Subject: glass lifting robot for our hire fleet

We hire out lifting gear to glazing contractors and need a self-propelled vacuum glass lifting robot. One person walks with it, picks up a pane, drives it to the opening and sets it. Our depots will take 150 a year. The crews change every week, some with an hour's instruction, and the machines get knocked about and stand in rain and cement dust.

It must carry 800 kg with its reach drawn in and 400 kg at full reach. Reaching straight forward, it must hold the glass at least 1.75 m ahead of the front wheels; raised, it must bring the middle of an upright pane 3.8 m above the floor. Panes lie flat on trestles or stand in racks, either way round. They must be turned to any angle in their own plane, stood upright, and faced up to 80° to either side. The smallest measures 1.1 by 0.9 m.

Without a pane it has to pass a 1.2 m opening, and our trailers take 1,800 kg. Site floors can be 2.5° out of level. It must not fall over there, and it must stop a user who tries to lift too much too far out.

Much of the work is indoors, so no exhaust. We charge overnight from a 230 V, 10 A site socket, and want a 24 V system like the rest of our fleet.

A pane must stay held through any stop or loss of power, and the crew must be able to bring it down by hand. After any single vacuum fault, what remains must still hold twice the pane's weight; we expect you to work to EN 13155.

# The design

## What the pane asks for

Two load cases size the machine: 800 kg (7.85 kN) drawn in and 400 kg (3.92 kN) at full reach. A third sizes the grip: one vacuum circuit lost, with twice the pane's weight still to be held. An upright pane hangs on friction, which I take as 0.5.

## Main choices

| Choice | Taken | Rejected, and why |
|---|---|---|
| Grip | Eight 300 mm cups, two circuits of four | Six cups: three left pull 11.9 kN, 1.5 times an 800 kg pane lying flat |
| Boom | Two telescopic stages of 700 mm | One stage of 1,400 mm: with similar overlap the drawn-in boom grows by about 600 mm, and 800 kg is too much for the lift at the ends of its range |
| Balance | Ballast and front jacks | Jacks alone: about 250 kg at full reach |
| Tilt | Cylinder, knee and links | Cylinder straight on the same 120 mm lever: over 140° its arm falls to 41 mm, or 2.4 kN m; 3.6 is needed |

## Staying on its feet

Twin driven wheels stand in front, with one steered wheel 1,675 mm behind. The rear wheel's axle is a load-measuring pin, so the wheel that lifts first when the machine tips forward also gives the warning.

With the boom level and out, the glass stands 2,195 mm ahead of the front axle and 2,045 mm ahead of the front jacks. I estimate tipping at 465 kg on the tyres and 605 kg on the jacks. Sixteen ballast plates (0.142 m² × 25 mm × 7,850 kg/m³ = 28 kg each) give 445 kg, 1.63 m behind the jacks. Without them, (605 × 2.045 − 445 × 1.63) / 2.045 = 250 kg would tip it.

When the rear wheel carries under 1.7 kN, lowering, raising, extending and tilting one way stop. Drawing in has no cut-out. By estimate the cut-out acts at 330 kg on the tyres and 450 kg on the jacks.

A base of three support points is weak sideways, so the boom passes 20° only with all four arms spread. The front jacks then stand 2.0 m apart. An 11 kN jack load bends the 60 × 60 × 8 front arm to 179 MPa where its doublers end (11 kN × 370 mm / 22,700 mm³).

## A boom for two reaches

From the pivot, the glass is at 2.43 m drawn in and 3.83 m extended. The tubes are 160 × 120, 130 × 100 and 100 × 80 mm. The first two have 6 mm walls. The innermost has 8 mm.

With 400 kg fully out, the pane alone bends the inner tube at its mouth roller to 3.92 kN × 1,618 mm / 65,000 mm³ = 98 MPa. The middle tube sees 106 MPa at its roller and the outer one 95 MPa at the lift eye. The boom and head add to this. Heavier panes that the cut-out still passes govern: by estimate they bring the inner tube to about 200 MPa, against 355 for S355. The other two tubes under them, the welds and fatigue are still to be worked out. Sequence valves send the inner stage out last and bring it in first.

Rollers carry the mouths. Shimmed acetal pads carry the tails and sides, because they can be renewed after hard hire use.

## Force at each axis

| Motion | Needed | Available |
|---|---|---|
| Lift, 70 mm bore | Level: pane 19 kN m, boom and head about 5; at the ends about 22 | 77 kN × 0.418 m = 32 kN m; 23 at the ends |
| Telescope | Under 10 kN with 400 kg (estimate) | 25 kN first stage, 15 kN second, drawing in |
| Tilt, 70/35 | 3.6 and 4.6 kN m at the ends with 800 kg | 4.1 and 4.9; 6.3 from −60° to +30° |
| Swing | 1.6 kN m with 400 kg, 3.1 with 800, cups facing up or down | 1.8 rated, 3.3 peak |
| Rotation | 800 kg held 100 mm off centre: 0.78 kN m | 0.8 rated, 1.5 peak |
| Drive | 2,400 kg up 2.5°: 1.0 kN, plus about 0.5 rolling | 160 N m / 0.205 m = 0.8 kN rated, enough on the level; 510 N m, or 2.5 kN, peak for short slopes; how long the motor bears 1.5 kN is not shown and must be worked out |

Swing and rotation use self-locking worm slewing drives, which hold without power. The rotation drive is rated to hold 10.4 kN m; an 800 kg pane held 100 mm off centre puts 0.8 on it. A bushed pin opposite the swing drive shares that axis's load. Holding valves lock the cylinders.

## Keeping hold of the glass

At 60 % vacuum, four cups pull 4 × 60 kPa × π × 0.145² = 15.9 kN. Each circuit has its own pump, tank, latching valve and gauge, and its cups alternate across the frame. The valves stay as set through a stop or power loss. Venting takes two buttons and a switch. A hand pump and valve overrides bring the pane down.

For small panes the end bars slide out, once their bolts are backed out, their hoses are unplugged and stopped, and one cup and its sleeve are off each bar. Four cups remain over 964 × 760 mm, two to a circuit, so a pane being stood up then has its double margin up to 180 kg.

## Pieces at 150 a year

At this number dies and moulds do not pay, so the structure is cut and welded and the drives are bought.

| Family | Material | Process and what it asks |
|---|---|---|
| Chassis, boom, wrist, cup frame, arms | S355 | Laser or plasma-cut plate, sawn tube, welded; main pin holes and bearing seats finished after welding |
| Ballast | S235 | Plasma-cut; one outline for all |
| Main joint pins | 42CrMo4 | Turned, hardened, ground; a head at one end, a thread for a cap at the other |
| Mouth rollers | 42CrMo4 | Turned, reamed for bushes |
| Loose spacers, cup sleeves | S355 | Turned, plated |
| Hood, panels, boxes | DC01 | Laser-cut, folded or rolled; single curves only |
| Boom trays | Stainless 304 | Laser-cut, folded |
| Pads and guides | Acetal | Laser-cut or turned |
| Cup springs | Spring steel | Coiled |
| Relay board | FR4 | Etched, standard parts |

Bought units include the 1,200 W transaxle, cylinders, 2 kW power pack, valve bank, slewing drives, cups, rotary union, pumps and batteries.

## Leads, hoses and service

Hoses and leads for the head leave the boxes through sealed glands in the roof and run in trays beside the outer boom. A drag chain takes five of them to the middle stage; coiled hose and cord go on to the head. The first telescope cylinder is fed through its fixed rod, so its hoses do not travel.

Assembly starts with the welded chassis, then steering, ballast and axle. The boom, lift cylinder, inner stages, wrist, tilt linkage and cup frame follow. Power units, covers, boxes, wheels and arms come last. In service, the side pads at the outer tube's mouth are reached under screwed covers; for the tail pads the stage must be drawn out. Each main pin comes out once its end cap is unscrewed; for the lift cylinder's foot pin the power pack and the vacuum tanks must come off as well.

## Check against the brief

The changes called for below are not yet in the model that follows, and hold up its release.

| Target | Verdict |
|---|---|
| 800 kg in, 400 kg out | Lifting and tilting to be worked out again with the heavier frame, since 800 kg passes only narrowly without it; 400 kg level and fully out needs the front jacks. Swinging 800 kg face up or down exceeds the drive's rated torque. Proof load to be tested |
| 1.75 m ahead of the wheels | Met: 1.99 m |
| Pane's middle at 3.8 m | Met: 4.34 m at 60°; at 3.8 m the glass stands 1.0 m ahead of the wheels |
| Any angle in plane, upright, 80° sideways | Met: endless rotation, tilt +40° to −100° from the boom, swing ±90° |
| Pane 1.1 × 0.9 m | Met for the cups, end bars removed. **Missed for setting such a pane inside a deep reveal**: the frame still reaches about 250 mm past the pane's long edges, so the frame's ends must unbolt too, with the added cups on them; their joints have to be worked out |
| 1.2 m opening | Met: 1,014 mm, arms folded and cup frame turned lengthwise |
| 1,800 kg | To be checked: 1,600 kg by estimate, without the added cups, frame and ballast; weigh the first machine |
| Floor 2.5° out of level | To be tested; estimated to tip sideways beyond 8° on the tyres, boom under 20°. Tipping forward down the slope needs its own sum. **Missed above 20°**: the boom also rises with the arms spread but their feet off the floor |
| Overload stop | To be tested |
| No exhaust, 24 V | Met: two 12 V batteries in series |
| Overnight charge | To be tested; 120 Ah / 20 A = 6 h plus the final phase |
| Held without power, lowered by hand | Provided; leakage time to be tested |
| Twice the weight after one vacuum fault | 800 kg flat reaches 2.0 only if centred, 400 kg upright 2.0 on dry glass; wet glass to be tested. **Missed for 800 kg upright: 1.0**, and for both leaning 27° face down: 15.9 kN / 2.24 is 0.9 and 1.8 times their weight |
| Rain, dust and knocks | To be tested |
| An hour's instruction | To be tried with new crews |

The upright 800 kg pane is the main shortfall against EN 13155. Each circuit needs nine of these cups (leaning face down, the pane slides and pulls at once: 2 × 7.85 kN × √(1 + 1/0.5²) = 35.1 kN; nine pull 35.7), and more if wet glass grips below 0.5. The heavier frame lowers the tipping load, so it needs more ballast to keep 400 kg at full reach clear of the cut-out, and may ask for larger lift and tilt cylinders.

Other weak spots, all still open:

- With 800 kg, the lift has only about 1 kN m to spare at the ends of its range, and the tilt 0.3 to 0.5 kN m; both cylinders must be sized again before release.
- Swinging 800 kg face up or down uses the drive's peak torque, and the heavier frame may stall it. The brief asks for the swing only with the pane upright, when the drive carries almost none of the weight; that a stalled drive holds is still to be tested. Nothing locks the swing out face up or down yet: it needs such a lock, or a larger drive.
- The switches sense spread arms, not feet on the ground. Each jack needs a plain-contact switch that closes once its foot bears on the floor, in series with the arm switches; the rear ones must close at a touch, and stay closed when a pane ahead lifts their feet slightly. Where they sit, and how their leads pass the turning jacks and the arms' hinges, has to be worked out.
- The rear jacks may only touch, or the cut-out trips early; a plate on each rear arm must say so.
- At full lift the boom's tail passes close to the parked tiller, so pressure on the tiller's belly switch stops the lift. The switch is 72 mm wide and the tail 120, so the gap beside it can still crush a hand and needs a guard or a wider switch.

design.py (build123d, millimetres) builds the pieces and their assembly, and ends with product, the parts list, where each made piece names the folder of its shop programs. Its other words: bodies: what moves as one, the first standing still; joins: how the copies of a body hold; joints: a tree, each at 0 in the pose drawn; stops: copies that meet at the end of a range; loops: pins that close a linkage; couples: gears, screws, belts and cables; rolls: how it runs on the floor; springs: their two ends; cables: drawn only; order: each copy with the way it comes from, and how far; show: about six seconds of the product at work; along: threaded on before the wire is fixed; carries: the load of its use; yearly: how many are made in a year; spec: the ratings, loads, sizes and flows of such a product; drives: what moves each axis; tools: tool points with their payload; unit: two parts of one bought reducer or screw. Part 1 of 6:

FILE: design.py
"""Self-propelled vacuum glazing robot: 800 kg retracted, 400 kg extended, eight cups. X forward, Y left, Z up; the origin lies on the floor under the front axle."""

import math

from build123d import *


# ---------------------------------------------------------------- pose and ranges
BOOM_ANGLE, BOOM_LOW, BOOM_HIGH = 35, -30, 60
STROKE = 700
TILT_ANGLE, TILT_UP, TILT_DOWN = 28, 40, -100  # of the wrist against the boom
SWING_ANGLE, SWING_LIMIT = 25, 90
FRAME_ANGLE = 8
STEER_LIMIT, TILLER_FALL = 90, 50
JACK_LIFT, JACK_DROP, LOCK_LIFT = 67, 55, 130

# ---------------------------------------------------------------- wheels and axle
TYRE_R, TYRE_W, RIM_R, RIM_DISC, TREAD_BLOCKS = 205, 102, 101.5, 4, 30  # solid 4.00-8
WHEEL_Y = (342, 454)
WHEEL_BOLTS, WHEEL_PCD, WHEEL_CENTRE, HUB_D, HUB_FLANGE = 6, 120, 80, 150, 14
SPACER_LONG, SPACER_RECESS = WHEEL_Y[1] - WHEEL_Y[0] - RIM_DISC, 8
AXLE_D, MOTOR_AT, BRAKE_D = 70, (-80, 83), 85  # the motor's axis from the axle's
SHAFT_D, SHAFT_NECK, HUB_BEARINGS, HUB_BEARING_D = 30, 50, (262, 316), 72  # half shaft and its taper roller pair, from and to y
AXLE_BOLTS = [(x, y) for x in (-40, 40) for y in (-135, 135)]
REAR_X, REAR_R, REAR_W, LOAD_PLUG = -1675, 150, 125, 12

# ---------------------------------------------------------------- chassis
FLOOR_Z, FLOOR_T, FLOOR_REAR, FLOOR_FRONT = 180, 40, -1200, -230  # top face
SILL, SILL_WALL, SILL_R, SILL_Z, BODY_Y = 70, 5, 10, 160, 282
NOSE_X, NOSE_Y, NOSE_BAR = 90, 163, 30
GEAR_WINDOW, FLOOR_BEVEL = (-58, 58, 15, 105), 8  # the bevel takes the weld to sill and block, flush under the battery tray
SPINE_T, SPINE_TOP, SPINE_FRONT, SPINE_HOLE = 25, 520, -690, 30.25
TAIL_X, TAIL_BOTTOM, TAIL_T, DECK_T = -1795, 335, 12, 10
ARCH = (-1610, 100, -235)  # the cut-out round the rear wheel
BALLAST_T, BALLAST_EACH_SIDE, BALLAST_TOP, BALLAST_BOTTOM = 25, 8, 535, 140
TIE_RODS, TIE_ROD_LONG = [(-1750, 435), (-1480, 435)], 600
PIVOT_X, PIVOT_Z = -1635, 1438
COLUMN_LEAN, COLUMN_DEEP, COLUMN_W, COLUMN_T, COLUMN_FOOT, COLUMN_TOP_R, WEB_INSET = 15, 160, 100, 10, 200, 68, 5
SPINE_Y = COLUMN_W / 2 + SPINE_T  # outer face
BALLAST_Y = SPINE_Y + BALLAST_EACH_SIDE * BALLAST_T
WEB_LONG, WEB_Z = 1060, 750  # length, and height of the middle
HANDLE_D, HANDLE_LONG, HANDLE_OFF, CLIPS_UP, CLIP_W, CLIP_T = 20, 450, 18, (110, 420), 14, 0.7  # the hand pump's handle, clipped to the column's back
SLOPE_AT, FLOOR_WAY, FLOOR_WAY_D = (-800, 0), (-720, 0), 20  # the slope switch, and the way up for the arm switches' leads
TILT_SWITCH, TILT_SWITCH_HOLES = (36, 40, 26), [(-24, 0), (24, 0)]  # the case of the slope switch and of the boom switch
LIFT_FOOT, LIFT_CLOSED, LIFT_STROKE = (-1066, 400), 847, 600

# ---------------------------------------------------------------- steering
HOUSING_Z, HOUSING_LONG, SEAT_DEEP, SEAT_TIGHT = 340, 192, 32, 0.02  # seats N7, bored after welding
BEARING_BORE, BEARING_OD, BEARING_T, SEAL_BORE, SEAL_W = 35, 72, 18.25, 50, 8  # 30207 and 50 x 72 x 8
CROWN_Z, CROWN_T, LEG_T, FORK_GAP = 310, 20, 12, 140
HUB_Z, HUB_HIGH, HUB_W, HUB_LONG, HUB_BORE, CROSS_HOLE, LUG_T = 550, 40, 45, 60, 28, 10.2, 8
LOCK_NUT_Z, LOCK_NUT_T = 534, 11  # GUK 35 x 1.5
UPPER_SEAT = HOUSING_Z + HOUSING_LONG - SEAT_DEEP
SEAL_RING_LONG = LOCK_NUT_Z - UPPER_SEAT - BEARING_T
TILLER_AT, TILLER_D, TILLER_WALL = (-55, 610), 40, 3
TILLER_LEAN, TILLER_BEND, TILLER_R, TILLER_TAIL, TILLER_LEGS = 32, 29, 100, 20, (210, 400)
STUD_D, STUD_UP, STOP_OUT, GAS_Y, GAS_LONG, GAS_STROKE = 12, 165, 55, 42, 162, 50
POST_D, POST_Y, GRIP_SOCKET, GRIP_HOLE, TILLER_SLEEVE_D = 25, 58, 50, 8.5, 20
THROTTLE_AT, THROTTLE_SHAFT, THROTTLE_Y = (-46, 142), 10, (53, 75)

# ---------------------------------------------------------------- outriggers
ARM, ARM_WALL, ARM_R, ARM_NOSE = 60, 8, 12, 40
DOUBLER_T, DOUBLER_LONG = 8, 400  # tapered plates above and below an arm's root
# 11 kN on a front jack pull the lower eye with 141 kN: 47 of metal behind the pin take it at 93 MPa in shear (EN 1993-1-8 asks 36 behind and 24 beside).
FRONT_EYE, REAR_EYE = dict(tube=65, doubler=65, r=45), dict(tube=42, doubler=52, r=38)  # tails behind the pin's middle, and the doubler's radius
ARM_SWITCH_D, ARM_SWITCH_LONG, ARM_SWITCH_OUT, ARM_SWITCH_LAND = 12, 28, 66, 13  # under a spread arm's edge
BLOCK_HIGH, BLOCK_REAR, BRACKET_T, BRACKET_R = 80, -575, 15, 76  # the solid front end of a sill and the hinge plates on it
FRONT_HINGE, FRONT_ARM, FRONT_SPREAD, FRONT_FOLDED = (-335, 400), 770, 51, 175  # left side; degrees from straight ahead
REAR_HINGE, REAR_ARM, REAR_SPREAD, REAR_FOLDED = (-470, 336), 620, 110, 178
HINGE_HOLE, LOCK_R, LOCK_HOLE, PEG_R, HORN_R, THRUST_WASHER = 35.25, 55, 12.5, 85, 96, (35.2, 45, 1.8)
JACK_D, JACK_TOP, JACK_NUT_D, JACK_NUT_LONG, JACK_THREAD, FOOT_D = 20, 272, 35, 70, 30, 80

# ---------------------------------------------------------------- covers and boxes
SKIN, HOOD_Z, HOOD_R, HOOD_FLAT, HOOD_REAR, HOOD_FRONT, HOOD_Y = 2, 718, 1648, -1080, -1335, -226, 234  # inner faces
SHOULDER_DROP, LIP_HIGH, HOOD_SLOT = 70, 26, (-1030, 55)
SEAM = 0.1  # gap at a welded corner
HOOD_SCREWS_X = (-1270, -970, -620, -300)
PANEL_BOTTOM, PANEL_REAR, PANEL_RAKE, PANEL_RETURN = 135, -1210, 12, 115
PANEL_SCREWS_X = (-1150, -900, -650, -260)
PANEL_NOTCH = (BLOCK_REAR, -280, SILL_Z + BLOCK_HIGH / 2 + BRACKET_T + 2)
STIFFENER_SCREWS, STIFFENER_W, STIFFENER_T = [(-1140, 560), (-960, 305)], 30, 4
NOSE_TOP, NOSE_CREASE, NOSE_BROW, NOSE_HEM, NOSE_TONGUE = 432, -83, 330, 184, (45, 163)
NOSE_SCREW_Y, NOSE_SIDE_SCREW = 130, (-180, 162)
BOX_REAR, BOX_FRONT, BOX_BOTTOM, BOX_TOP, BOX_Y, BOX_T, BOX_LIP = -1600, -1325, 732, 1000, 216, 3, 24
BOX_SCREWS = [(-1490, 763), (-1420, 763), (-1545, 969), (-1475, 969)]
LID_SCREWS = [(x, z) for x in (-1575, -1350) for z in (BOX_BOTTOM + 15, BOX_TOP - 15)]
STOP_BUTTON_AT = (-1375, -140)
LID_STRIP_SCREWS, LID_STRIP_W = [(-1520, 0), (-1360, 0)], 20  # from a lid's middle height
LEVER_Y, LEVERS_X, BANK_TOP = 100, (-1370, -1425, -1480), 960  # lift, tilt, telescope
HAND_PUMP_X, HAND_PUMP_STUD, HAND_PUMP_THREAD = -1535, 20, 24
WAY_HOLE, ELECTRIC_TOP_WAYS, ELECTRIC_LOW_WAYS = 40, [(-1555, -125)], [(-1545, -150), (-1480, -150), (-1420, -150), (-1362, -150)]
ROOF_LEADS, ROOF_HOSES, GLAND_FLATS = (8, 8, 13, 5), (10, 10), 46  # through a gland in the electric box's roof, and through each in the valve box's
BOX_SEAL_T, BOX_SEAL_FRONT = 2, 3  # as the lid squeezes it
VALVE_TOP_WAYS, VALVE_LOW_WAYS = [(x, 170) for x in (*LEVERS_X[1:], HAND_PUMP_X)], [(x, 170) for x in (*LEVERS_X[::2], HAND_PUMP_X)]
GAUGES_AT, KEY_AT, LAMP_AT = [(-170, 950), (-170, 885)], (-170, 825), (-170, 775)  # on the box's back
RELEASE_AT, AERIAL_AT, LIMIT_LAMP_AT, BATTERY_GAUGE_AT = (-125, 870), (-125, 920), (-125, 765), (-90, 968)  # there too
INLET_AT, BOX_EARTH_AT, CRADLE_AT, CRADLE_SCREWS = (170, 825), (170, 890), (108, 885), [(0, -82), (0, 95)]  # on the valve box's back
INLET_BLOCK, CREEP_COIL_Y, WORK_PORTS_Y, WORK_PORTS_Z = (-1505, -1455, 125, 186, 800, 840), 160, (140, 184), (843, 900)  # the valve bank's inlet section and port blocks
CARTRIDGES_Z, CUT_OUT_D, CUT_OUT_LONG = (857, 886), 26, 26  # valves in the port blocks' faces
CUT_OUTS = {"lower": (LEVERS_X[0], CARTRIDGES_Z[0]), "raise": (LEVERS_X[0], CARTRIDGES_Z[1]), "tilt": (LEVERS_X[1], CARTRIDGES_Z[1]), "extend": (LEVERS_X[2], CARTRIDGES_Z[1])}

# ---------------------------------------------------------------- under the hood
BATTERY, BATTERY_MIDDLE, BATTERY_PLAY, TRAY_T, STRAP_T, STRAP_W, STRAP_FOOT = (175, 410, 230), -465, 3, 2, 3, 60, 38
BATTERY_PAD = 6  # 9 mm cellular rubber as the strap squeezes it; it takes up the cases' tolerance of 2
BATTERIES_X = [BATTERY_MIDDLE + s * (BATTERY[0] + BATTERY_PLAY) / 2 for s in (-1, 1)]
POLE_Y, POLE_HIGH, POLE_THREAD, LUG_HIGH, FUSE_HIGH, PLUS_POLE = 165, 14, 12, 22, 40, (1, -1)
FUSE_WAYS = {"charger": 26, "vacuum": 42}  # the branch fuses beside the main one, inward from the pole
POLE_Z, EARTH_X = FLOOR_Z + TRAY_T + BATTERY[2] + POLE_HIGH, -1010
STRAP_SCREWS = [(BATTERY_MIDDLE + s * 200, 0) for s in (-1, 1)]
PACK_AT, PACK_HOLES = (-945, 325), [(x, z) for x in (-40, 40) for z in (-90, 90)]
CHARGER_X, CHARGER_HOLES = -860, [(x, y) for x in (-85, 85) for y in (-62.5, 62.5)]
TANK_D, TANK_WALL, TANK_LONG, TANK_AT, TANK_PITCH, TANK_END_T, TANK_FOOT = 90, 3, 270, (-965, -143, 300), 100, 8, 32
TANK_SPOTS = {"side": (-22, 0), "rim": (0, -33)}  # an end's ports, from a tank's axis; the rear end is turned over, so its rim port lies at the top
TANK_HOLES = [(TANK_AT[0] + i * (TANK_LONG / 2 + TANK_FOOT), TANK_AT[2] + z) for i in (-1, 1) for z in (-75, 75)]
PUMPS_AT, PUMP_HOLES = [(-1110, 472), (-870, 472)], [(-30, -32), (30, 32)]
GEAR_PLATE_T, GEAR_FOOT = 5, 3.5
GEAR = {  # in the electric box: middle x, z; size x, z, height
    "Traction controller": (-1515, 908, 140, 94, 50), "Main contactor": (-1550, 812, 70, 80, 58),
    "Head motor driver": (-1465, 812, 80, 80, 34), "Radio receiver": (-1378, 812, 74, 80, 38)}
SOCKETS = {  # on those units, from their middles
    "Traction controller": {"minus": (50, -22), "motor 1": (25, -22), "motor 2": (3, -22), "plus": (-20, -22), "brake": (25, 22), "tiller": (0, 22), "return": (50, 22), "inhibit": (-25, 22), "speeds": (-12, 0)},
    "Main contactor": {"battery": (22, -19), "pump": (22, 19), "radio": (25, 0), "traction": (5, 21), "head": (5, -21), "key": (5, -7), "stop": (8, 7), "minus": (-12, -21)},
    "Head motor driver": {"plus": (-20, -15), "receiver": (20, -15), "motors": (0, 15), "minus": (-20, 15), "enable": (20, 15)},
    "Radio receiver": {"plus": (-24, -18), "key": (-8, -18), "valves": (8, -18), "grip": (24, -18), "driver": (-24, 0), "release": (-8, 0), "aerial": (8, 0), "stop out": (24, 0),
                       "minus": (-24, 18), "coils": (-8, 18), "inhibit": (8, 18), "stop in": (24, 18)}}
SOCKET_HIGH, MOTOR_SOCKET = 10, (44, 25)
BOARD_AT, BOARD, BOARD_T, BOARD_HOLES, STANDOFF = (-1387, 922), (108, 132), 1.6, [(s * x, y) for s in (-1, 1) for x, y in ((49, -61), (26, -26), (49, 61))], 10
PLUGS = {  # keyed plugs on the board
    "Supply": (-36, 59), "Alarm": (-21, 59), "Cup switch 1": (42, 24), "Cup switch 2": (42, 11),
    "Pump 1": (-47, -7), "Tank switch 1": (-35, -7), "Pump 2": (-23, -7), "Tank switch 2": (-11, -7), "Grip": (6, -7), "Power": (-44, -24),
    "Battery gauge": (-44, -48), "Limit lamp": (-30, -48), "Load pin": (-12, -48), "Slope switch": (10, -48), "Arm switches": (28, -48), "Boom switch": (44, -48),
    "Enable": (-30, -60), "Cut-outs": (-10, -60), "Belly switch": (10, -60), "Travel": (28, -60)}
G14_D, G14_PITCH = 13.16, 1.337  # G1/4

# ---------------------------------------------------------------- boom: x along it from the pivot, z square to it
BOOM_Z, TUBE_WALL, TUBE_R = 155, 6, 12
INNER_WALL = 8  # this stage goes out last: about 200 MPa at most with any load to 800 kg that the cut-out passes
OUTER, MIDDLE, INNER = (120, 160, -100, 1345), (100, 130, 690, 2180), (80, 100, 1510, 3010)  # wide, high, from, to
CHEEK_T, CHEEK_R, RING_D, RING_T = 12, 100, 130, 10
LIFT_EYE, LIFT_LUG_T, LIFT_LUG_GAP = (423, -5), 15, 64
HOIST_EYE, HOIST_LUG_T, HOIST_LUG_Y = (375, 372), 10, 41
COLLAR_T, COLLAR_RIM, GUIDE_T, GUIDE_PLAY = 15, 22, 15, 0.8
OUTER_ROLLER, MIDDLE_ROLLER, ROLLER_LUG_T = (1380, 64), (2212, 56), 8  # x, diameter
PAD_D, PAD_SPIGOT, PADS_X, PAD_PLAY, SIDE_SHIM_T = 50, 20, (95, 155), 0.5, 1  # side pads, from a stage's tail; shims are chosen to suit the tubes
COVERS_X, COVER_Z, COVER, COVER_SCREWS = (1205, 1285), 170, (60, 86, 8), (-35, 35)  # over the side pads at the outer tube's mouth
GREASE_X, GREASE_BOSS = 1112, (50, 10)  # a plugged port behind them, to grease their track
SLAB_X, SLAB_LONG, SLAB_T, SLAB_SCREWS_X, SLAB_SUNK, SHIM_T = 85, 150, 8, (-50, 50), 2, 0.5  # bearing pads above and below it
ANCHOR_X, ANCHOR_HOLE, DOWEL_X, DOWEL_D, DOWEL_LONG, DOWEL_HOLE = -60, 25.25, 725, 20, 30, 20.25  # of the hidden cylinder
HIDDEN_NOSE = (12, 6)  # the taper on its barrel's end, along and across
FEED_AT, FEED_HOLE, FEED_Y = (-25, 197), 36, 25  # its hoses come through the left wall to the port block's face, clear of the tiller
PUSH_Z, PUSH_EYE_X, PUSH_BOLTS = 280, 2955, [(y, z) for y in (-26, 26) for z in (-26, 26)]
CROWN_HIGH, PUSH_WAY = 17, (22, 10, 8)  # a collar's height over its tube; the dip in the outer one for the upper cylinder: half widths, depth
TRAY_FROM, TRAY_TO, TRAY_Z, TRAY_HIGH, TRAY_BACK, CHAIN_TRAY_W, HOSE_TRAY_W = 225, 1080, 100, 85, 115, 112, 70
HOSE_TRAY_HIGH = 60  # no higher than the tray is wide
TRAY_SCREWS = [(x, 202) for x in (280, 650, 1020)]
CHAIN_Y, CHAIN_W, CHAIN_BAND, CHAIN_H, CHAIN_PITCH, CHAIN_R, CHAIN_TURN_X = -119, 73, 8, 38, 45, 122, 935
CHAIN_ENDS, CHAIN_END_LONG, CHAIN_BRACKET_T = (CHAIN_TURN_X + 25, 2100), 60, 6
CHAIN_SCREWS = [[(x + 38, CHAIN_Y + s * 15) for s in (-1, 1)] for x in CHAIN_ENDS]
TILT_REAR = -370  # the tilt cylinder's end, from its trunnions
TILT_CLOSED, TILT_STROKE = 121, 290  # the ends of its stroke are the tilt's stops
JOURNAL_D, BEARING_SPIGOT, BEARING_FLANGE, BEARING_FLANGE_T, BEARING_BOLTS = 30, 46, 88, 10, (4, 68)  # the tilt cylinder's trunnion bearings; bolts, circle
HORN_SLOT = 165  # the way the journals leave the cheeks, degrees
PACKER_T, TIP_FROM = 10, 2922
TIP_PLATE_T, BELLY_FROM, TIP_END_T, TIP_END_Z = 10, 2945, 8, (55, 212)  # plates that box in the tube's end between the cheeks
BRACE_AT, BRACE_D = (3182, 80), 55  # the bar that keeps the cheeks from shearing past each other
TIP, ROCKER_AT, TRUNNION = (3305, 75), (3110, 85), (2885, 372)
TIP_GAP = INNER[0] + 2 * PACKER_T
ROCKER_LONG, ROCKER_T, LINK_LONG, LINK_BOW, LINK_W, LINK_T, KNEE_EYE_W, KNEE_PLAY = 268, 10, 295, 55, 56, 20, 20, 0.25
LINK_Y = (KNEE_EYE_W + LINK_T) / 2 + KNEE_PLAY
ROCKER_Y = LINK_Y + (LINK_T + ROCKER_T) / 2 + KNEE_PLAY

# ---------------------------------------------------------------- wrist: z forward from the tip pin, x down
LEVER_R, LEVER_ANGLE = 120, 74
WRIST_T, WRIST_GAP, WRIST_HIGH, RIB_HIGH, SWING_Z = 12, 74, 103, 62, 185
TOP_EAR, LOW_EAR = (-70, 15), (55, 20)  # x, thickness
YOKE_T, YOKE_TOP, YOKE_LOW, YOKE_FACE, YOKE_FACE_T, YOKE_Y = 15, -140, 77, 145, 20, 85
SWING_DRIVE = dict(body=106, high=60, ring=78, face=70, wheel=94, worm_z=32, bore=DOWEL_D / 2, worm=(-95, 110), base=(6, 160, 12), top=(6, 130, 12))  # base, top: bolts, circle, thread
TURN_DRIVE = dict(body=120, high=46, ring=90, face=54, wheel=100, worm_z=26, bore=32, worm=(-110, 90), base=(6, 140, 12), top=(8, 150, 10))
WORM_R, SWING_RATIO, TURN_RATIO = 11.5, 73, 73
SWING_MOTOR_DROP = 35  # from the worm's axis toward the wrist; more would meet the links at full swing
LIMIT_BOX = 44  # the swing's geared limit switch
DOWEL_SEAT, BASE_THREAD = 19.97, 24  # reamed tight for the dowels that centre the swing drive; depth of a housing's tapped holes
TURN_DOWELS, TURN_DOWEL, TURN_DOWEL_SEAT = [(0, -48), (0, 48)], (8, 24), 7.97  # they centre the rotation drive on the rotary union
TURN_DOWEL_SLOT = 10  # the drive takes the second one in a slot that points to the first

# ---------------------------------------------------------------- cup frame: z toward the glass
RAIL, RAIL_WALL, RAIL_R, RAIL_X, RUNGS_Y = 60, 4, 8, 145, (165, 455)
BAR, BAR_END, SOCKET_LONG, BOSS_D, BOSS_LONG = 50, 415, 80, 20, 10
CUP_D, CUP_X, CUPS_Y, CUP_FACE, CUP_HIGH, CUP_BACK, CUP_PORT = 300, 332, (230, 650), 109, 40, 38, 70
RAIL_HALF = CUPS_Y[1] - BAR / 2 - RAIL_WALL  # an end bar is clamped against its sockets' inner walls
HUB_PLATE, HUB_PLATE_T, HUB_HOLES = (330, 370), 12, [(x, y) for x in (-92, 92) for y in (-112, 112)]
SLEEVE_D, SLEEVE_TOP, NUT_SEAT, SPRING_SEAT, STEM_D = 32, 59, 15, 37, 16
CIRCLIP_GROOVE, CIRCLIP_T, CUP_RIBS = 30.3, 1.5, (22, 40, 58, 82)  # DIN 471 32; radii of the ribs on a cup's face
SPRING_D, SPRING_WIRE, SPRING_COILS, SPRING_FREE = 23, 2.5, 4, 38
SPRING_LONG, CUP_GIVE = CUP_FACE - CUP_HIGH - SPRING_SEAT, CUP_FACE - CUP_HIGH - SLEEVE_TOP
UNION_THREAD, UNION_SCREWS = 24, [(0, -12), (0, 12)]  # M24 x 1.5
DRIVER_T, DRIVER_AT, MANIFOLD_HOLES = 5, (-RAIL_X, 90), (-45, 45)
DRIVER_GAP, DRIVER_SLOT, DRIVER_PEG = 2, (15, 8.5), (8, 10, 6)  # the union's driver floats on a shoulder screw: diameter, length, thread
UNION_TOP = TURN_DRIVE["face"] + HUB_PLATE_T + RAIL + DRIVER_GAP

# ---------------------------------------------------------------- standard sizes
PITCH = {3: 0.5, 4: 0.7, 5: 0.8, 6: 1, 8: 1.25, 10: 1.5, 12: 1.75, 16: 2, 20: 2.5}
CLEAR = {3: 3.4, 4: 4.5, 5: 5.5, 6: 6.6, 8: 9, 10: 11, 12: 13.5, 20: 22}
HEXAGON = {5: (8, 3.5, 4.7), 6: (10, 4, 5.2), 8: (13, 5.3, 6.8), 10: (16, 6.4, 8.4), 12: (18, 7.5, 10.8), 20: (30, 12.5, 18)}  # flats, head, nut
CAP_HEAD = {3: (5.5, 2.5), 4: (7, 3), 5: (8.5, 4), 6: (10, 5), 8: (13, 6), 10: (16, 8), 12: (18, 10)}  # head, key
BUTTON_HEAD = {5: (9.5, 2.75, 3), 6: (10.5, 3.3, 4), 8: (14, 4.4, 5)}
SUNK_HEAD = {5: (11.2, 3)}  # head, key
CLINCH = {5: (6.4, 8.7, 2), 6: (8.7, 11, 4)}  # hole, body, height
WASHER = {4: (4.3, 9, 0.8), 8: (8.4, 16, 1.6), 20: (21, 37, 3)}  # bore, outside, thickness
E_CLIP = {6: (12, 0.7), 9: (18.5, 1.1)}  # DIN 6799, by groove: outside, thickness
BUSH_OD = {20: 23, 25: 28, 30: 34, 40: 44}
PIN_FIT, PIN_PLAY, PIN_HEAD, PIN_RIM, PIN_FLOAT = 0.06, 0.3, 4, 4, 0.3
CAP_T, CAP_SCREW, CAP_THREAD = 3, 8, 16  # the cap on a pin's end
SNUG_D, SNUG_LONG, SNUG_PROUD, SNUG_UNDER = 6, 20, 3, 4.5  # a dowel under a pin's head lies in a notch and keeps the pin from turning
SNUGGED = ("Pivot pin", "Rod eye pin", "Tip pin", "Rocker pin", "Link pin")
PINS = {  # diameter, grip
    "Pivot pin": (40, OUTER[0] + 2 * (CHEEK_T + RING_T)), "Cylinder foot pin": (30, 2 * SPINE_Y), "Rod eye pin": (30, LIFT_LUG_GAP + 2 * LIFT_LUG_T),
    "Anchor pin": (25, OUTER[0]), "Outer roller pin": (20, OUTER[0] + 2 * ROLLER_LUG_T), "Middle roller pin": (20, MIDDLE[0] + 2 * ROLLER_LUG_T),
    "Push pin": (20, TIP_GAP + 2 * CHEEK_T), "Tip pin": (30, TIP_GAP + 2 * CHEEK_T), "Rocker pin": (25, TIP_GAP + 2 * CHEEK_T),
    "Knee pin": (25, 2 * ROCKER_Y + ROCKER_T), "Link pin": (25, WRIST_GAP + 2 * WRIST_T), "Swing pin": (25, YOKE_LOW + YOKE_T - LOW_EAR[0]),
    "Outrigger pin": (35, BLOCK_HIGH + 2 * BRACKET_T), "Load pin": (25, FORK_GAP + 2 * LEG_T), "Tiller pin": (12, HUB_W + 2 * LUG_T)}
SPACERS = {"Push spacer": (20, 37.5), "Link spacer": (25, 2 * LINK_Y - LINK_T), "Link washer": (25, 6.4), "Rocker spacer": (25, 2 * ROCKER_Y - ROCKER_T), "Rocker washer": (25, 9)}  # pin, length


# ================================================================ places worked out from the sizes
def sin(a):
    return math.sin(math.radians(a))


def cos(a):
    return math.cos(math.radians(a))


def polar(r, angle, about=(0, 0)):
    return about[0] + r * cos(angle), about[1] + r * sin(angle)


def heading(a, b):
    return math.degrees(math.atan2(b[1] - a[1], b[0] - a[0]))


def circle_of(count, pcd, start=0):
    return [polar(pcd / 2, start + 360 * k / count) for k in range(count)]


def beside(hinge, angle, along, aside):
    return polar(aside, angle + 90, polar(along, angle, hinge))


def xz(p, y=0):
    return p[0], y, p[1]


def aim(origin, axis, across=None):
    """A place whose z runs along axis."""
    return Location(Plane(origin, x_dir=across, z_dir=axis))


def between(a, b):
    """A place at a whose x points to b, both in the XZ plane."""
    return Pos(xz(a)) * Rot(0, -heading(a, b), 0)


def column_x(z):
    return PIVOT_X + (PIVOT_Z - z) * sin(COLUMN_LEAN) / cos(COLUMN_LEAN)


def rake_x(z):
    return PANEL_REAR - (z - PANEL_BOTTOM) * sin(PANEL_RAKE) / cos(PANEL_RAKE)


def hood_drop(x):
    return HOOD_R - math.sqrt(HOOD_R**2 - max(x - HOOD_FLAT, 0) ** 2)


def lift_eye(angle):
    return polar(math.hypot(*LIFT_EYE), angle + heading((0, 0), LIFT_EYE), (PIVOT_X, PIVOT_Z))


def link_eye(tilt):
    return polar(LEVER_R, tilt + LEVER_ANGLE, TIP)


def knee(tilt):
    span = math.dist(ROCKER_AT, link_eye(tilt))
    spread = math.degrees(math.acos((span**2 + ROCKER_LONG**2 - LINK_LONG**2) / (2 * span * ROCKER_LONG)))
    return polar(ROCKER_LONG, heading(ROCKER_AT, link_eye(tilt)) + spread, ROCKER_AT)


def tiller_stop(lean, side):
    """Middle of a pin that the tiller's stem meets at that lean."""
    return polar((TILLER_D + STUD_D) / 2, 90 + lean + 90 * side, polar(STOP_OUT, 90 + lean, TILLER_AT))


X, Y, Z = Vector(1, 0, 0), Vector(0, 1, 0), Vector(0, 0, 1)
SIDES = (-1, 1)
LIFT_NOW = math.dist(LIFT_FOOT, lift_eye(BOOM_ANGLE))
TILT_NOW = math.dist(TRUNNION, knee(TILT_ANGLE))
UP_STOP, DOWN_STOP = tiller_stop(TILLER_LEAN, -1), tiller_stop(TILLER_LEAN + TILLER_FALL, 1)
GAS_EYE = polar(STUD_UP, 90 + TILLER_LEAN, TILLER_AT)
LINK_EYE = polar(LEVER_R, 90 + LEVER_ANGLE)
SHOULDER_W = math.hypot(BODY_Y + SKIN - HOOD_Y, SHOULDER_DROP)
SHOULDER_SLOPE = heading((0, 0), (BODY_Y + SKIN - HOOD_Y, SHOULDER_DROP))
SHOULDER_SAG = hood_drop(HOOD_FRONT) * cos(SHOULDER_SLOPE)
SHOULDER_R = round(((HOOD_FRONT - HOOD_FLAT) ** 2 + SHOULDER_SAG**2) / (2 * SHOULDER_SAG))
CHAIN_LOW, CHAIN_HIGH = TRAY_Z + SKIN + CHAIN_H / 2, BOOM_Z + MIDDLE[1] / 2 + CHAIN_BRACKET_T + CHAIN_H / 2
CHAIN_SPAN = ((CHAIN_TURN_X, CHAIN_LOW + CHAIN_R), (CHAIN_ENDS[1], CHAIN_HIGH))
CHAIN_LEAVE = heading(*CHAIN_SPAN) + math.degrees(math.acos(CHAIN_R / math.dist(*CHAIN_SPAN)))
HOOD_SCREWS = [(x, HOOD_Z - SHOULDER_DROP - hood_drop(x) - 15) for x in HOOD_SCREWS_X]
PANEL_SCREWS = [(x, SILL_Z) for x in PANEL_SCREWS_X]

BOOM = Pos(PIVOT_X, 0, PIVOT_Z) * Rot(0, -BOOM_ANGLE, 0)
WRIST = BOOM * Pos(xz(TIP)) * Rot(0, 90 - TILT_ANGLE, 0)
YOKE = WRIST * Pos(0, 0, SWING_Z) * Rot(SWING_ANGLE, 0, 0)
SWINGER = YOKE * aim((YOKE_TOP, 0, 0), X, Z)
TURNER = YOKE * Pos(0, 0, YOKE_FACE + YOKE_FACE_T)
FRAME = TURNER * Pos(0, 0, TURN_DRIVE["face"] + HUB_PLATE_T) * Rot(0, 0, FRAME_ANGLE)
LIFT = between(LIFT_FOOT, lift_eye(BOOM_ANGLE))
TILTER = BOOM * between(TRUNNION, knee(TILT_ANGLE))
ROCKER = BOOM * between(ROCKER_AT, knee(TILT_ANGLE))
LINK = BOOM * between(knee(TILT_ANGLE), link_eye(TILT_ANGLE))
STEER = Pos(REAR_X, 0, 0)
TILLER = STEER * Pos(xz(TILLER_AT)) * Rot(0, -TILLER_LEAN, 0)
GRIP = TILLER * Pos(TILLER_R, 0, TILLER_LEGS[0]) * Rot(0, TILLER_BEND, 0) * Pos(-TILLER_R, 0, TILLER_LEGS[1])
GAS = STEER * Pos(0, GAS_Y, 0) * between(DOWN_STOP, GAS_EYE)
AXLES = [aim((0, 0, TYRE_R), s * Y, X) for s in SIDES]
LEGS = [(s, hinge, long, spread, folded) for hinge, long, spread, folded in ((FRONT_HINGE, FRONT_ARM, FRONT_SPREAD, FRONT_FOLDED), (REAR_HINGE, REAR_ARM, REAR_SPREAD, REAR_FOLDED)) for s in SIDES]
CORNERS = ("front right", "front left", "rear right", "rear left")
ARMS = [Pos(hinge[0], s * hinge[1], SILL_Z) * Rot(0, 0, s * spread) for s, hinge, _, spread, _ in LEGS]
JACKS = [arm * Pos(leg[2], 0, -SILL_Z) for arm, leg in zip(ARMS, LEGS)]
ARM_SWITCHES_AT = [beside(hinge, spread, ARM_SWITCH_OUT, ARM_SWITCH_LAND - root["r"]) for hinge, spread, root in ((FRONT_HINGE, FRONT_SPREAD, FRONT_EYE), (REAR_HINGE, REAR_SPREAD, REAR_EYE))]
ARM_SWITCHES = [aim((x, s * y, SILL_Z - BLOCK_HIGH / 2), -Z, -s * Y) for x, y in ARM_SWITCHES_AT for s in SIDES]
SLOPE_SWITCH, BOOM_SWITCH = Pos(*SLOPE_AT, FLOOR_Z), BOOM * Pos(HOIST_EYE[0], 0, BOOM_Z + OUTER[1] / 2) * Rot(0, 0, 180)
COLUMN = Pos(column_x(WEB_Z), 0, WEB_Z) * Rot(0, -COLUMN_LEAN, 0)
CUP_PLACES = [(i * CUP_X, s * y) for y in CUPS_Y for s in SIDES for i in SIDES]
CUPS = [FRAME * Pos(x, y, 0) * Rot(0, 0, math.copysign(90, -y)) for x, y in CUP_PLACES]
GEAR_Y = -(COLUMN_W / 2 + BOX_T + GEAR_PLATE_T)
EARTH = Pos(EARTH_X, SPINE_Y - SPINE_T / 2, SPINE_TOP)
BOX_EARTH = aim((BOX_REAR + BOX_T, *BOX_EARTH_AT), X, -Z)
PACK = aim(xz(PACK_AT, SPINE_Y), Y, -X)
PUMPS = [aim(xz(p, -SPINE_Y), -Y, X) for p in PUMPS_AT]
TANK_ENDS = [Pos(TANK_AT) * Rot(0, a, 0) * Pos(TANK_LONG / 2, 0, 0) for a in (180, 0)]
TANK_PORTS = {"Vacuum switch": (0, "side"), "Push fitting": (0, "rim"), "Drain plug": (1, "rim"), "Vacuum valve": (1, "side")}  # end, port
CROSS_PORTS = {"Vacuum filter": ((13, 0, 34), X, -Y), "Vacuum switch": ((-13, 0, 34), -X, Y), "Push fitting": ((0, 0, 49), Z, X)}  # on the cup side of a valve
PIN_PLACES = {  # at a pin's middle; the shank runs along y, the head toward -y
    "Pivot pin": BOOM, "Cylinder foot pin": LIFT, "Rod eye pin": BOOM * Pos(xz(LIFT_EYE)), "Anchor pin": BOOM * Pos(ANCHOR_X, 0, BOOM_Z),
    "Outer roller pin": BOOM * Pos(OUTER_ROLLER[0], 0, BOOM_Z - (MIDDLE[1] + OUTER_ROLLER[1]) / 2),
    "Middle roller pin": BOOM * Pos(MIDDLE_ROLLER[0], 0, BOOM_Z - (INNER[1] + MIDDLE_ROLLER[1]) / 2),
    "Push pin": BOOM * Pos(PUSH_EYE_X, 0, PUSH_Z), "Tip pin": BOOM * Pos(xz(TIP)), "Rocker pin": BOOM * Pos(xz(ROCKER_AT)), "Knee pin": LINK, "Link pin": WRIST * Pos(xz(LINK_EYE)),
    "Load pin": STEER * Pos(0, 0, REAR_R) * Rot(0, 0, 180), "Tiller pin": TILLER}
HEADS = {name: place * aim((0, -PINS[name][1] / 2, 0), -Y, X) for name, place in PIN_PLACES.items()}
HEADS["Swing pin"] = YOKE * aim((LOW_EAR[0], 0, 0), -X, Z)


def pin_end(name, head=None):
    """At a pin's small end, with z outward."""
    return (head or HEADS[name]) * aim((0, 0, -PINS[name][1] - PIN_FLOAT), -Z, X)


def on_pin(name, y):
    """A place on a cross pin, y from its middle, with z toward +y."""
    return PIN_PLACES[name] * aim((0, y, 0), Y, X)


def side_pad_places(tube):
    return [BOOM * aim((tube[2] + x, s * tube[0] / 2, BOOM_Z), s * Y) for s in SIDES for x in PADS_X]


def slab_places(tube):
    return [BOOM * aim((tube[2] + SLAB_X, 0, BOOM_Z + s * tube[1] / 2), s * Z, X) for s in SIDES]


def guide_screws(tube):
    return [(s * (tube[0] + COLLAR_RIM) / 2, BOOM_Z + z) for s in SIDES for z in (-tube[1] / 2 + 50, tube[1] / 2 - 18)]


def gear_place(name):
    return aim((GEAR[name][0], GEAR_Y, GEAR[name][1]), -Y, X)


def gear_holes(name):
    return [(i * (GEAR[name][2] / 2 - 7), i * (GEAR[name][3] / 2 - 6)) for i in SIDES]


def in_way(at, k, count, d):
    """Where the kth of count leads passes a grommet or gland."""
    return polar(WAY_HOLE / 2 - 5 - d / 2, 360 * k / count, at)


def worm_x(drive):
    return drive["wheel"] + WORM_R + 0.5


def tank_port(end, spot, level):
    y, z = TANK_SPOTS[spot]
    return TANK_ENDS[end] * aim((TANK_END_T, y, level * TANK_PITCH / 2 + z), X, Y)


def cup_side(level, name=None):
    """The cross on a release valve's cup port, or one of its three ports."""
    cross = tank_port(*TANK_PORTS["Vacuum valve"], level) * aim((-16, 0, 26), -X, Z)
    return cross * aim(*CROSS_PORTS[name]) if name else cross


def bearing_bolts():
    return circle_of(*BEARING_BOLTS, HORN_SLOT + 45)


def drive_bolts(drive, face):
    count, pcd, _ = drive[face]
    return circle_of(count, pcd, 180 / count)


# ================================================================ sketches and features
def outline(*nodes, soft=0):
    """A flat outline, anticlockwise, drawn like a belt: (x, y) is a corner, (x, y, r) a round about that middle, hollow if r < 0. soft rounds the corners."""
    nodes = [(*n, 0)[:3] for n in nodes]
    runs = []
    for a, b in zip(nodes, nodes[1:] + nodes[:1]):
        way = heading(a, b) - math.degrees(math.asin((b[2] - a[2]) / math.dist(a[:2], b[:2])))
        runs.append((polar(a[2], way - 90, a), polar(b[2], way - 90, b), way))
    with BuildSketch() as flat:
        with BuildLine():
            for node, before, run in zip(nodes, runs[-1:] + runs, runs):
                if node[2]:
                    turn = (run[2] - before[2]) % 360 - (360 if node[2] < 0 else 0)
                    ThreePointArc(before[1], polar(node[2], before[2] + turn / 2 - 90, node), run[0])
                Line(run[0], run[1])
        make_face()
        if soft:
            fillet([v for v in flat.vertices() if any(not n[2] and math.dist(n[:2], (v.X, v.Y)) < 1e-3 for n in nodes)], soft)
    return flat.sketch


def rounded(*corners):
    """A polygon whose corners (x, y, r) are rounded."""
    with BuildSketch() as flat:
        with BuildLine():
            Polyline(*[c[:2] for c in corners], close=True)
        make_face()
        for c in corners:
            if len(c) > 2 and c[2]:
                fillet([v for v in flat.vertices() if math.dist(c[:2], (v.X, v.Y)) < 1e-3], c[2])
    return flat.sketch


def oblong(x0, x1, y0, y1, r=0):
    return rounded((x0, y0, r), (x1, y0, r), (x1, y1, r), (x0, y1, r))


def folded(points, t, r):
    """The section of a folded sheet: points run along one face, the metal lies to their left, r is the inside radius."""
    ways = [heading(a, b) for a, b in zip(points, points[1:])]
    near, far = [], []
    for p, before, after in zip(points, ways[:1] + ways, ways + ways[-1:]):
        turn = (after - before + 180) % 360 - 180
        near.append((*p, 0 if not turn else r + t * (turn > 0)))
        far.append((*polar(t / cos(turn / 2), before + turn / 2 + 90, p), 0 if not turn else r + t * (turn < 0)))
    return rounded(*near, *far[::-1])


def hollow_section(wide, high, wall, r):
    with BuildSketch() as flat:
        RectangleRounded(wide, high, r)
        RectangleRounded(wide - 2 * wall, high - 2 * wall, r - wall, mode=Mode.SUBTRACT)
    return flat.sketch


def profile(*points):
    """Half the section of a turned piece: (radius, z)."""
    return Plane.XZ * rounded(*points)


def ring_profile(bore, outer, long, edge=0.5, lead=0.5):
    a, b = bore / 2, outer / 2
    return profile((a + lead, 0), (b - edge, 0), (b, edge), (b, long - edge), (b - edge, long), (a + lead, long), (a, long - lead), (a, lead))


def round_bar(d, a, b, mode=Mode.ADD):
    a, b = Vector(a), Vector(b)
    with Locations(aim((a + b) / 2, b - a)):
        Cylinder(d / 2, (b - a).length, mode=mode)


def block(x0, x1, y0, y1, z0, z1, mode=Mode.ADD):
    with Locations(((x0 + x1) / 2, (y0 + y1) / 2, (z0 + z1) / 2)):
        Box(abs(x1 - x0), abs(y1 - y0), abs(z1 - z0), mode=mode)


def holes(d, points, axis=Z, span=(-400, 400)):
    """Holes along an axis; points give the other two coordinates, in the order x, y, z."""
    middle = sum(span) / 2
    spots = [(middle, *p) if axis == X else (p[0], middle, p[1]) if axis == Y else (*p, middle) for p in points]
    with Locations(*[aim(p, axis) for p in spots]):
        Cylinder(d / 2, abs(span[1] - span[0]), mode=Mode.SUBTRACT)


def pin_seat(d, at, stock=0):
    """A pin's hole through a side plate, with a notch toward +x for the snug. stock: what is left a side, to be drilled in line after welding."""
    holes(d - 2 * stock, [at], Y)
    side_plate(Pos(at) * oblong(0, d / 2 + SNUG_PROUD + 0.4, -SNUG_D / 2 - 0.2, SNUG_D / 2 + 0.2), 400, Mode.SUBTRACT)


def blind_thread(d, deep, mouths, way):
    """Blind tapped holes, drilled three pitches deeper."""
    core, end = (d - PITCH[d]) / 2, deep + 3 * PITCH[d]
    for mouth in mouths:
        place = aim(mouth, way)
        revolve(place * profile((0, 0), (d / 2, 0), (d / 2, deep), (core, deep), (core, end), (0, end + 0.6 * core)), axis=Axis(mouth, way), mode=Mode.SUBTRACT)


def hexagon(flats, z0, z1, mode=Mode.ADD):
    extrude(Plane.XY.offset(z0) * rounded(*circle_of(6, flats / cos(30))), amount=z1 - z0, dir=Z, mode=mode)


def side_plate(sketch, t, mode=Mode.ADD):
    """Stands the sketch in the XZ plane, centred on y = 0."""
    extrude(Plane.XZ * sketch, amount=t / 2, both=True, mode=mode)


def cross_plate(sketch, x0, x1, mode=Mode.ADD):
    """Stands the sketch in the YZ plane, from x0 to x1."""
    extrude(Plane.YZ.offset(x0) * sketch, amount=x1 - x0, dir=X, mode=mode)


def level_plate(sketch, z0, z1, mode=Mode.ADD):
    extrude(Plane.XY.offset(z0) * sketch, amount=z1 - z0, dir=Z, mode=mode)


# ================================================================ chassis
def make_floor_plate():
    y, (x0, x1, y0, y1) = BODY_Y - SILL, GEAR_WINDOW
    with BuildPart() as plate:
        level_plate(rounded((FLOOR_REAR, -y), (FLOOR_FRONT, -y), (FLOOR_FRONT, -NOSE_Y, 3), (NOSE_X, -NOSE_Y, 3), (NOSE_X, NOSE_Y, 3), (FLOOR_FRONT, NOSE_Y, 3), (FLOOR_FRONT, y), (FLOOR_REAR, y)), -FLOOR_T, 0)
        chamfer([e for e in plate.edges().group_by(Axis.Z)[-1] if abs(e.center().Y) > y - 1], FLOOR_BEVEL)
        level_plate(oblong(x0, x1, y0, y1, 10), -FLOOR_T, 0, Mode.SUBTRACT)
        holes(CLEAR[12], AXLE_BOLTS)
        holes(FLOOR_WAY_D, [FLOOR_WAY])
        blind_thread(4, 8, [(SLOPE_AT[0] + x, SLOPE_AT[1] + y, 0) for x, y in TILT_SWITCH_HOLES], -Z)
        blind_thread(8, 18, [(*p, 0) for p in STRAP_SCREWS], -Z)
        for s in SIDES:
            blind_thread(6, 14, [(NOSE_SIDE_SCREW[0], s * NOSE_Y, NOSE_SIDE_SCREW[1] - FLOOR_Z)], -s * Y)
    return plate.part


def make_sill():
    """Tapped on its +y face; turned over for the other side."""
    with BuildPart() as sill:
        cross_plate(hollow_section(SILL, SILL, SILL_WALL, SILL_R), FLOOR_REAR, BLOCK_REAR)
        holes(5, [(x, 0) for x in PANEL_SCREWS_X[:-1]], Y, (0, SILL))
    return sill.part


def make_nose_bar():
    with BuildPart() as bar:
        Box(NOSE_BAR, 2 * NOSE_Y - 16, NOSE_BAR)
        blind_thread(6, 14, [(NOSE_BAR / 2, s * NOSE_SCREW_Y, 0) for s in SIDES], -X)
    return bar.part


def make_outrigger_block():
    """Takes the hinge plates' couple into the floor plate's edge."""
    with BuildPart() as bar:
        block(BLOCK_REAR, FLOOR_FRONT, -SILL / 2, SILL / 2, -BLOCK_HIGH / 2, BLOCK_HIGH / 2)
        blind_thread(5, 12, [(PANEL_SCREWS_X[-1], SILL / 2, 0)], -Y)
    return bar.part


def make_outrigger_bracket():
    """Lies above and below the block. An arm's stop screw meets a horn just where the lock pin's holes are in line. The lower one carries the arm switches."""
    inner, (x0, x1, _), head = BODY_Y - SILL + 14, PANEL_NOTCH, CAP_HEAD[8][0] / 2 + 0.05
    rim = [(x0 + 8, inner), (x1 - 8, inner), (x1 - 8, BODY_Y + 8), (*beside(FRONT_HINGE, FRONT_SPREAD, HORN_R, -head - 16), 4)]
    for _, hinge, _, spread, fold in LEGS[::2]:
        rim += [(*beside(hinge, spread, HORN_R, -head), 2), beside(hinge, spread, 20, -head), beside(hinge, fold, 20, head), (*beside(hinge, fold, HORN_R, head), 2)]
    with BuildPart() as plate:
        with BuildSketch():
            add(rounded(*rim))
            with Locations(FRONT_HINGE, REAR_HINGE):
                Circle(BRACKET_R)
            with Locations(*ARM_SWITCHES_AT):
                Circle(ARM_SWITCH_LAND)
        extrude(amount=BRACKET_T / 2, both=True)
        holes(ARM_SWITCH_D, ARM_SWITCHES_AT)
        for _, hinge, _, spread, fold in LEGS[::2]:
            holes(HINGE_HOLE, [hinge])
            holes(LOCK_HOLE, [polar(LOCK_R, a, hinge) for a in (spread, fold)])
    return plate.part

def make_spine():
    """Both spines are drilled alike: the power pack hangs on the left one, the vacuum set on the right."""
    rear, foot = TAIL_X + TAIL_T, ARCH[0] - ARCH[2] - 8
    with BuildPart() as plate:
        side_plate(outline((foot, FLOOR_Z), (SPINE_FRONT, FLOOR_Z), (SPINE_FRONT, SPINE_TOP - 60), (SPINE_FRONT - 60, SPINE_TOP), (rear, SPINE_TOP), (rear, TAIL_BOTTOM), ARCH), SPINE_T)
        holes(SPINE_HOLE, [LIFT_FOOT], Y)
        holes(CLEAR[20], TIE_RODS, Y)
        holes(8, [(PACK_AT[0] + x, PACK_AT[1] + z) for x, z in PACK_HOLES] + TANK_HOLES, Y)
        holes(6, [(px + x, pz + z) for px, pz in PUMPS_AT for x, z in PUMP_HOLES], Y)
        blind_thread(6, 14, [(CHARGER_X + x, 0, SPINE_TOP) for x, y in CHARGER_HOLES if y > 0] + [(EARTH_X, 0, SPINE_TOP)], -Z)
    return plate.part


def make_column_side():
    half, neck = COLUMN_DEEP / 2 / cos(COLUMN_LEAN), PIVOT_Z - 160
    with BuildPart() as plate:
        side_plate(outline((column_x(COLUMN_FOOT) - half, COLUMN_FOOT), (column_x(COLUMN_FOOT) + half, COLUMN_FOOT), (column_x(neck) + half, neck), (PIVOT_X, PIVOT_Z, COLUMN_TOP_R), (column_x(neck) - half, neck)), COLUMN_T)
        holes(65.4, [(PIVOT_X, PIVOT_Z)], Y)
        holes(8, BOX_SCREWS, Y)
    return plate.part


def make_column_web():
    with BuildPart() as plate:
        Box(COLUMN_T, COLUMN_W - 2 * COLUMN_T, WEB_LONG)
        blind_thread(4, 5.8, [(-COLUMN_T / 2, 0, z) for z in CLIPS_UP], X)
    return plate.part


def make_column_boss():
    with BuildPart() as boss:
        revolve(ring_profile(BUSH_OD[40], 65, OUTER[0] - 1, 1, 1))
    return boss.part


def make_steering_housing():
    r, seat, top = COLUMN_W / 2, (BEARING_OD - SEAT_TIGHT) / 2, HOUSING_LONG
    with BuildPart() as housing:
        revolve(profile((seat + 1, 0), (r - 1, 0), (r, 1), (r, top - 1), (r - 1, top), (seat + 1, top), (seat, top - 1), (seat, top - SEAT_DEEP), (seat - 4, top - SEAT_DEEP), (seat - 4, SEAT_DEEP), (seat, SEAT_DEEP), (seat, 1)))
    return housing.part


def make_steering_deck():
    with BuildPart() as plate:
        level_plate(oblong(TAIL_X + TAIL_T - REAR_X, 185, 4 - SPINE_Y, SPINE_Y - 4, 3), 0, DECK_T)
        holes(COLUMN_W + 0.3, [(0, 0)])
    return plate.part


def make_tail_plate():
    with BuildPart() as plate:
        cross_plate(oblong(1 - SPINE_Y, SPINE_Y - 1, TAIL_BOTTOM, BALLAST_TOP, 3), 0, TAIL_T)
    return plate.part


def make_steering_stop():
    with BuildPart() as post:
        round_bar(POST_D, (0, 0, 0), (0, 0, HUB_Z + HUB_HIGH - SPINE_TOP - DECK_T))
    return post.part


def make_ballast_plate():
    with BuildPart() as plate:
        side_plate(outline((ARCH[0] - ARCH[2], BALLAST_BOTTOM), (rake_x(BALLAST_BOTTOM) - 6, BALLAST_BOTTOM), (rake_x(BALLAST_TOP) - 6, BALLAST_TOP), (TAIL_X, BALLAST_TOP), (TAIL_X, TAIL_BOTTOM), ARCH, soft=6), BALLAST_T)
        holes(CLEAR[20], TIE_RODS, Y)
    return plate.part


def make_wheel_spacer():
    """Between the twin wheels; its nose centres the outer one."""
    r, c, top = HUB_D / 2, WHEEL_CENTRE / 2, SPACER_LONG
    with BuildPart() as spacer:
        revolve(profile((c + 1, 0), (r - 1, 0), (r, 1), (r, top - 1), (r - 1, top), (c - 0.1, top), (c - 0.1, top + 8), (c - 2, top + 10), (28, top + 12), (28, top + 40), (20, top + 48), (0, top + 48), (0, SPACER_RECESS), (c, SPACER_RECESS), (c, 1)))
        holes(CLEAR[12], circle_of(WHEEL_BOLTS, WHEEL_PCD))
    return spacer.part


# ================================================================ steering
def make_fork_crown():
    with BuildPart() as plate:
        level_plate(oblong(-55, 55, -FORK_GAP / 2 - LEG_T - 6, FORK_GAP / 2 + LEG_T + 6, 5), 0, CROWN_T)
        holes(SEAL_BORE + 0.4, [(0, 0)])
    return plate.part


def make_fork_leg():
    with BuildPart() as plate:
        side_plate(outline((0, REAR_R, 36), (50, CROWN_Z), (-50, CROWN_Z)), LEG_T)
        pin_seat(25 + PIN_PLAY, (0, REAR_R))
    return plate.part


def make_spindle():
    """Seats for two 30207 bearings, and M35 x 1.5 for the lock nut."""
    r, seat, neck = SEAL_BORE / 2, BEARING_BORE / 2, HUB_BORE / 2 - 0.03
    collar, thread_end, top = HOUSING_Z + SEAT_DEEP - BEARING_T - CROWN_Z, HUB_Z - CROWN_Z, HUB_Z + HUB_HIGH - CROWN_Z - 2
    with BuildPart() as spindle:
        revolve(profile((0, 0), (r - 1, 0), (r, 1), (r, collar - 2), (r - 1, collar), (seat, collar), (seat, thread_end - 1.2), (seat - 1.2, thread_end), (neck, thread_end), (neck, top - 1), (neck - 1, top), (0, top)))
        holes(CROSS_HOLE, [(0, HUB_Z + HUB_HIGH / 2 - CROWN_Z)], Y)
    return spindle.part


def make_seal_ring():
    with BuildPart() as ring:
        revolve(ring_profile(BEARING_BORE + 0.1, SEAL_BORE, SEAL_RING_LONG, 1))
    return ring.part


def make_tiller_hub():
    with BuildPart() as hub:
        Box(HUB_LONG, HUB_W, HUB_HIGH)
        holes(HUB_BORE, [(0, 0)])
        holes(CROSS_HOLE, [(0, 0)], Y)
    return hub.part


def make_tiller_lug():
    with BuildPart() as plate:
        side_plate(outline((HUB_LONG / 2 - 5, HUB_Z + 2), (HUB_LONG / 2 - 5, HUB_Z + HUB_HIGH), (*UP_STOP, 17), (*DOWN_STOP, 17), (-POST_Y - 12, HUB_Z + 2), soft=3), LUG_T)
        holes(STUD_D + 0.3, [UP_STOP, DOWN_STOP, TILLER_AT], Y)
        holes(CLEAR[10], [(0, HUB_Z + HUB_HIGH / 2)], Y)
    return plate.part


def make_tiller_stop():
    with BuildPart() as pin:
        Cylinder(STUD_D / 2, HUB_W + 2 * LUG_T + 6)
    return pin.part


def make_spring_stud():
    """z = 0 is the tiller's middle plane; the thin end takes a gas spring's eye and a DIN 6799 clip."""
    r, back, shoulder, groove = STUD_D / 2, -HUB_W / 2 - LUG_T - 3, GAS_Y - 3.2, GAS_Y + 3.3
    with BuildPart() as stud:
        revolve(profile((0, back), (r - 0.5, back), (r, back + 0.5), (r, shoulder), (4, shoulder), (4, groove), (3, groove), (3, groove + 0.8), (4, groove + 0.8), (4, groove + 2.5), (3.5, groove + 3), (0, groove + 3)))
    return stud.part


def make_tiller_stem():
    start, corner = (0, -TILLER_TAIL), (0, TILLER_LEGS[0])
    middle = (TILLER_R, TILLER_LEGS[0])
    leave = polar(TILLER_R, 180 - TILLER_BEND, middle)
    end = polar(TILLER_LEGS[1], 90 - TILLER_BEND, leave)
    with BuildPart() as stem:
        with BuildLine(Plane.XZ):
            Line(start, corner)
            ThreePointArc(corner, polar(TILLER_R, 180 - TILLER_BEND / 2, middle), leave)
            Line(leave, end)
        with BuildSketch(Plane.XY.offset(-TILLER_TAIL)):
            Circle(TILLER_D / 2)
            Circle(TILLER_D / 2 - TILLER_WALL, mode=Mode.SUBTRACT)
        sweep()
        holes(TILLER_SLEEVE_D, [(0, 0)], Y)
        holes(STUD_D + 0.1, [(0, STUD_UP)], Y)
        holes(GRIP_HOLE, [polar(-GRIP_SOCKET / 2, 90 - TILLER_BEND, end)], Y)
    return stem.part


def make_tiller_sleeve():
    with BuildPart() as sleeve:
        revolve(ring_profile(12.1, TILLER_SLEEVE_D - 0.1, HUB_W - 0.6))
    return sleeve.part


# ================================================================ outriggers
def outrigger_arm(long, root):
    with BuildPart() as arm:
        cross_plate(hollow_section(ARM, ARM, ARM_WALL, ARM_R), -root["tube"], long + ARM_NOSE)
        holes(HINGE_HOLE, [(0, 0)])
        holes(LOCK_HOLE, [(LOCK_R, 0)])
        holes(JACK_NUT_D, [(long, 0)])
        holes(CLEAR[8], [(PEG_R, 0)], Z, (0, ARM))
    return arm.part


def make_front_arm():
    return outrigger_arm(FRONT_ARM, FRONT_EYE)


def make_rear_arm():
    return outrigger_arm(REAR_ARM, REAR_EYE)


def doubler(root):
    cheek = (0, 0, root["r"])
    with BuildPart() as plate:
        level_plate(outline((ARM / 2 - root["doubler"], 0, ARM / 2), cheek, (DOUBLER_LONG - 14, 0, 14), cheek), 0, DOUBLER_T)
        holes(HINGE_HOLE, [(0, 0)])
        holes(LOCK_HOLE, [(LOCK_R, 0)])
        holes(8, [(PEG_R, 0)])
    return plate.part


def make_arm_doubler():
    return doubler(FRONT_EYE)


def make_rear_doubler():
    return doubler(REAR_EYE)


def make_arm_cap():
    with BuildPart() as cap:
        cross_plate(oblong(2 - ARM / 2, ARM / 2 - 2, 2 - ARM / 2, ARM / 2 - 2, 6), 0, 4)
    return cap.part


def make_jack_nut():
    """Tapped M20 over its lower 30; the rest is relieved."""
    r, top = JACK_NUT_D / 2 - 0.1, JACK_NUT_LONG
    with BuildPart() as nut:
        revolve(profile((JACK_D / 2, 0), (r - 1, 0), (r, 1), (r, top - 1), (r - 1, top), (JACK_D / 2 + 0.5, top), (JACK_D / 2 + 0.5, JACK_THREAD), (JACK_D / 2, JACK_THREAD)))
    return nut.part


# ================================================================ covers
def shoulder_sag(x):
    return SHOULDER_R - math.sqrt(SHOULDER_R**2 - max(x - HOOD_FLAT, 0) ** 2)


def hood_edge_y(x):
    """Where the rolled top meets a rolled shoulder."""
    return HOOD_Y + (hood_drop(x) * cos(SHOULDER_SLOPE) - shoulder_sag(x)) / sin(SHOULDER_SLOPE)


def lip_top(x):
    return HOOD_Z - SHOULDER_DROP - shoulder_sag(x) / cos(SHOULDER_SLOPE)


def rolled_section(z, r):
    """Flat from the hood's rear, then rolled down to its front; z and r are the inner face's."""
    middle, turn = (HOOD_FLAT, z - r), math.degrees(math.asin((HOOD_FRONT - HOOD_FLAT) / r))
    with BuildSketch() as flat:
        with BuildLine():
            for out in (r, r + SKIN):
                Line((HOOD_REAR, z - r + out), polar(out, 90, middle))
                ThreePointArc(*[polar(out, 90 - turn * f, middle) for f in (0, 0.5, 1)])
            Line((HOOD_REAR, z), (HOOD_REAR, z + SKIN))
            Line(polar(r, 90 - turn, middle), polar(r + SKIN, 90 - turn, middle))
        make_face()
    return flat.sketch


def hood_band(low, high, front=HOOD_FRONT + 5):
    """A strip from the hood's rear to its front, between two curves of x."""
    steps = [HOOD_FLAT + (front - HOOD_FLAT) * k / 8 for k in range(9)]
    with BuildSketch() as flat:
        with BuildLine():
            for edge in (low, high):
                Line((HOOD_REAR, edge(HOOD_FLAT)), (HOOD_FLAT, edge(HOOD_FLAT)))
                Spline(*[(x, edge(x)) for x in steps])
            Line((HOOD_REAR, low(HOOD_FLAT)), (HOOD_REAR, high(HOOD_FLAT)))
            Line((front, low(front)), (front, high(front)))
        make_face()
    return flat.sketch
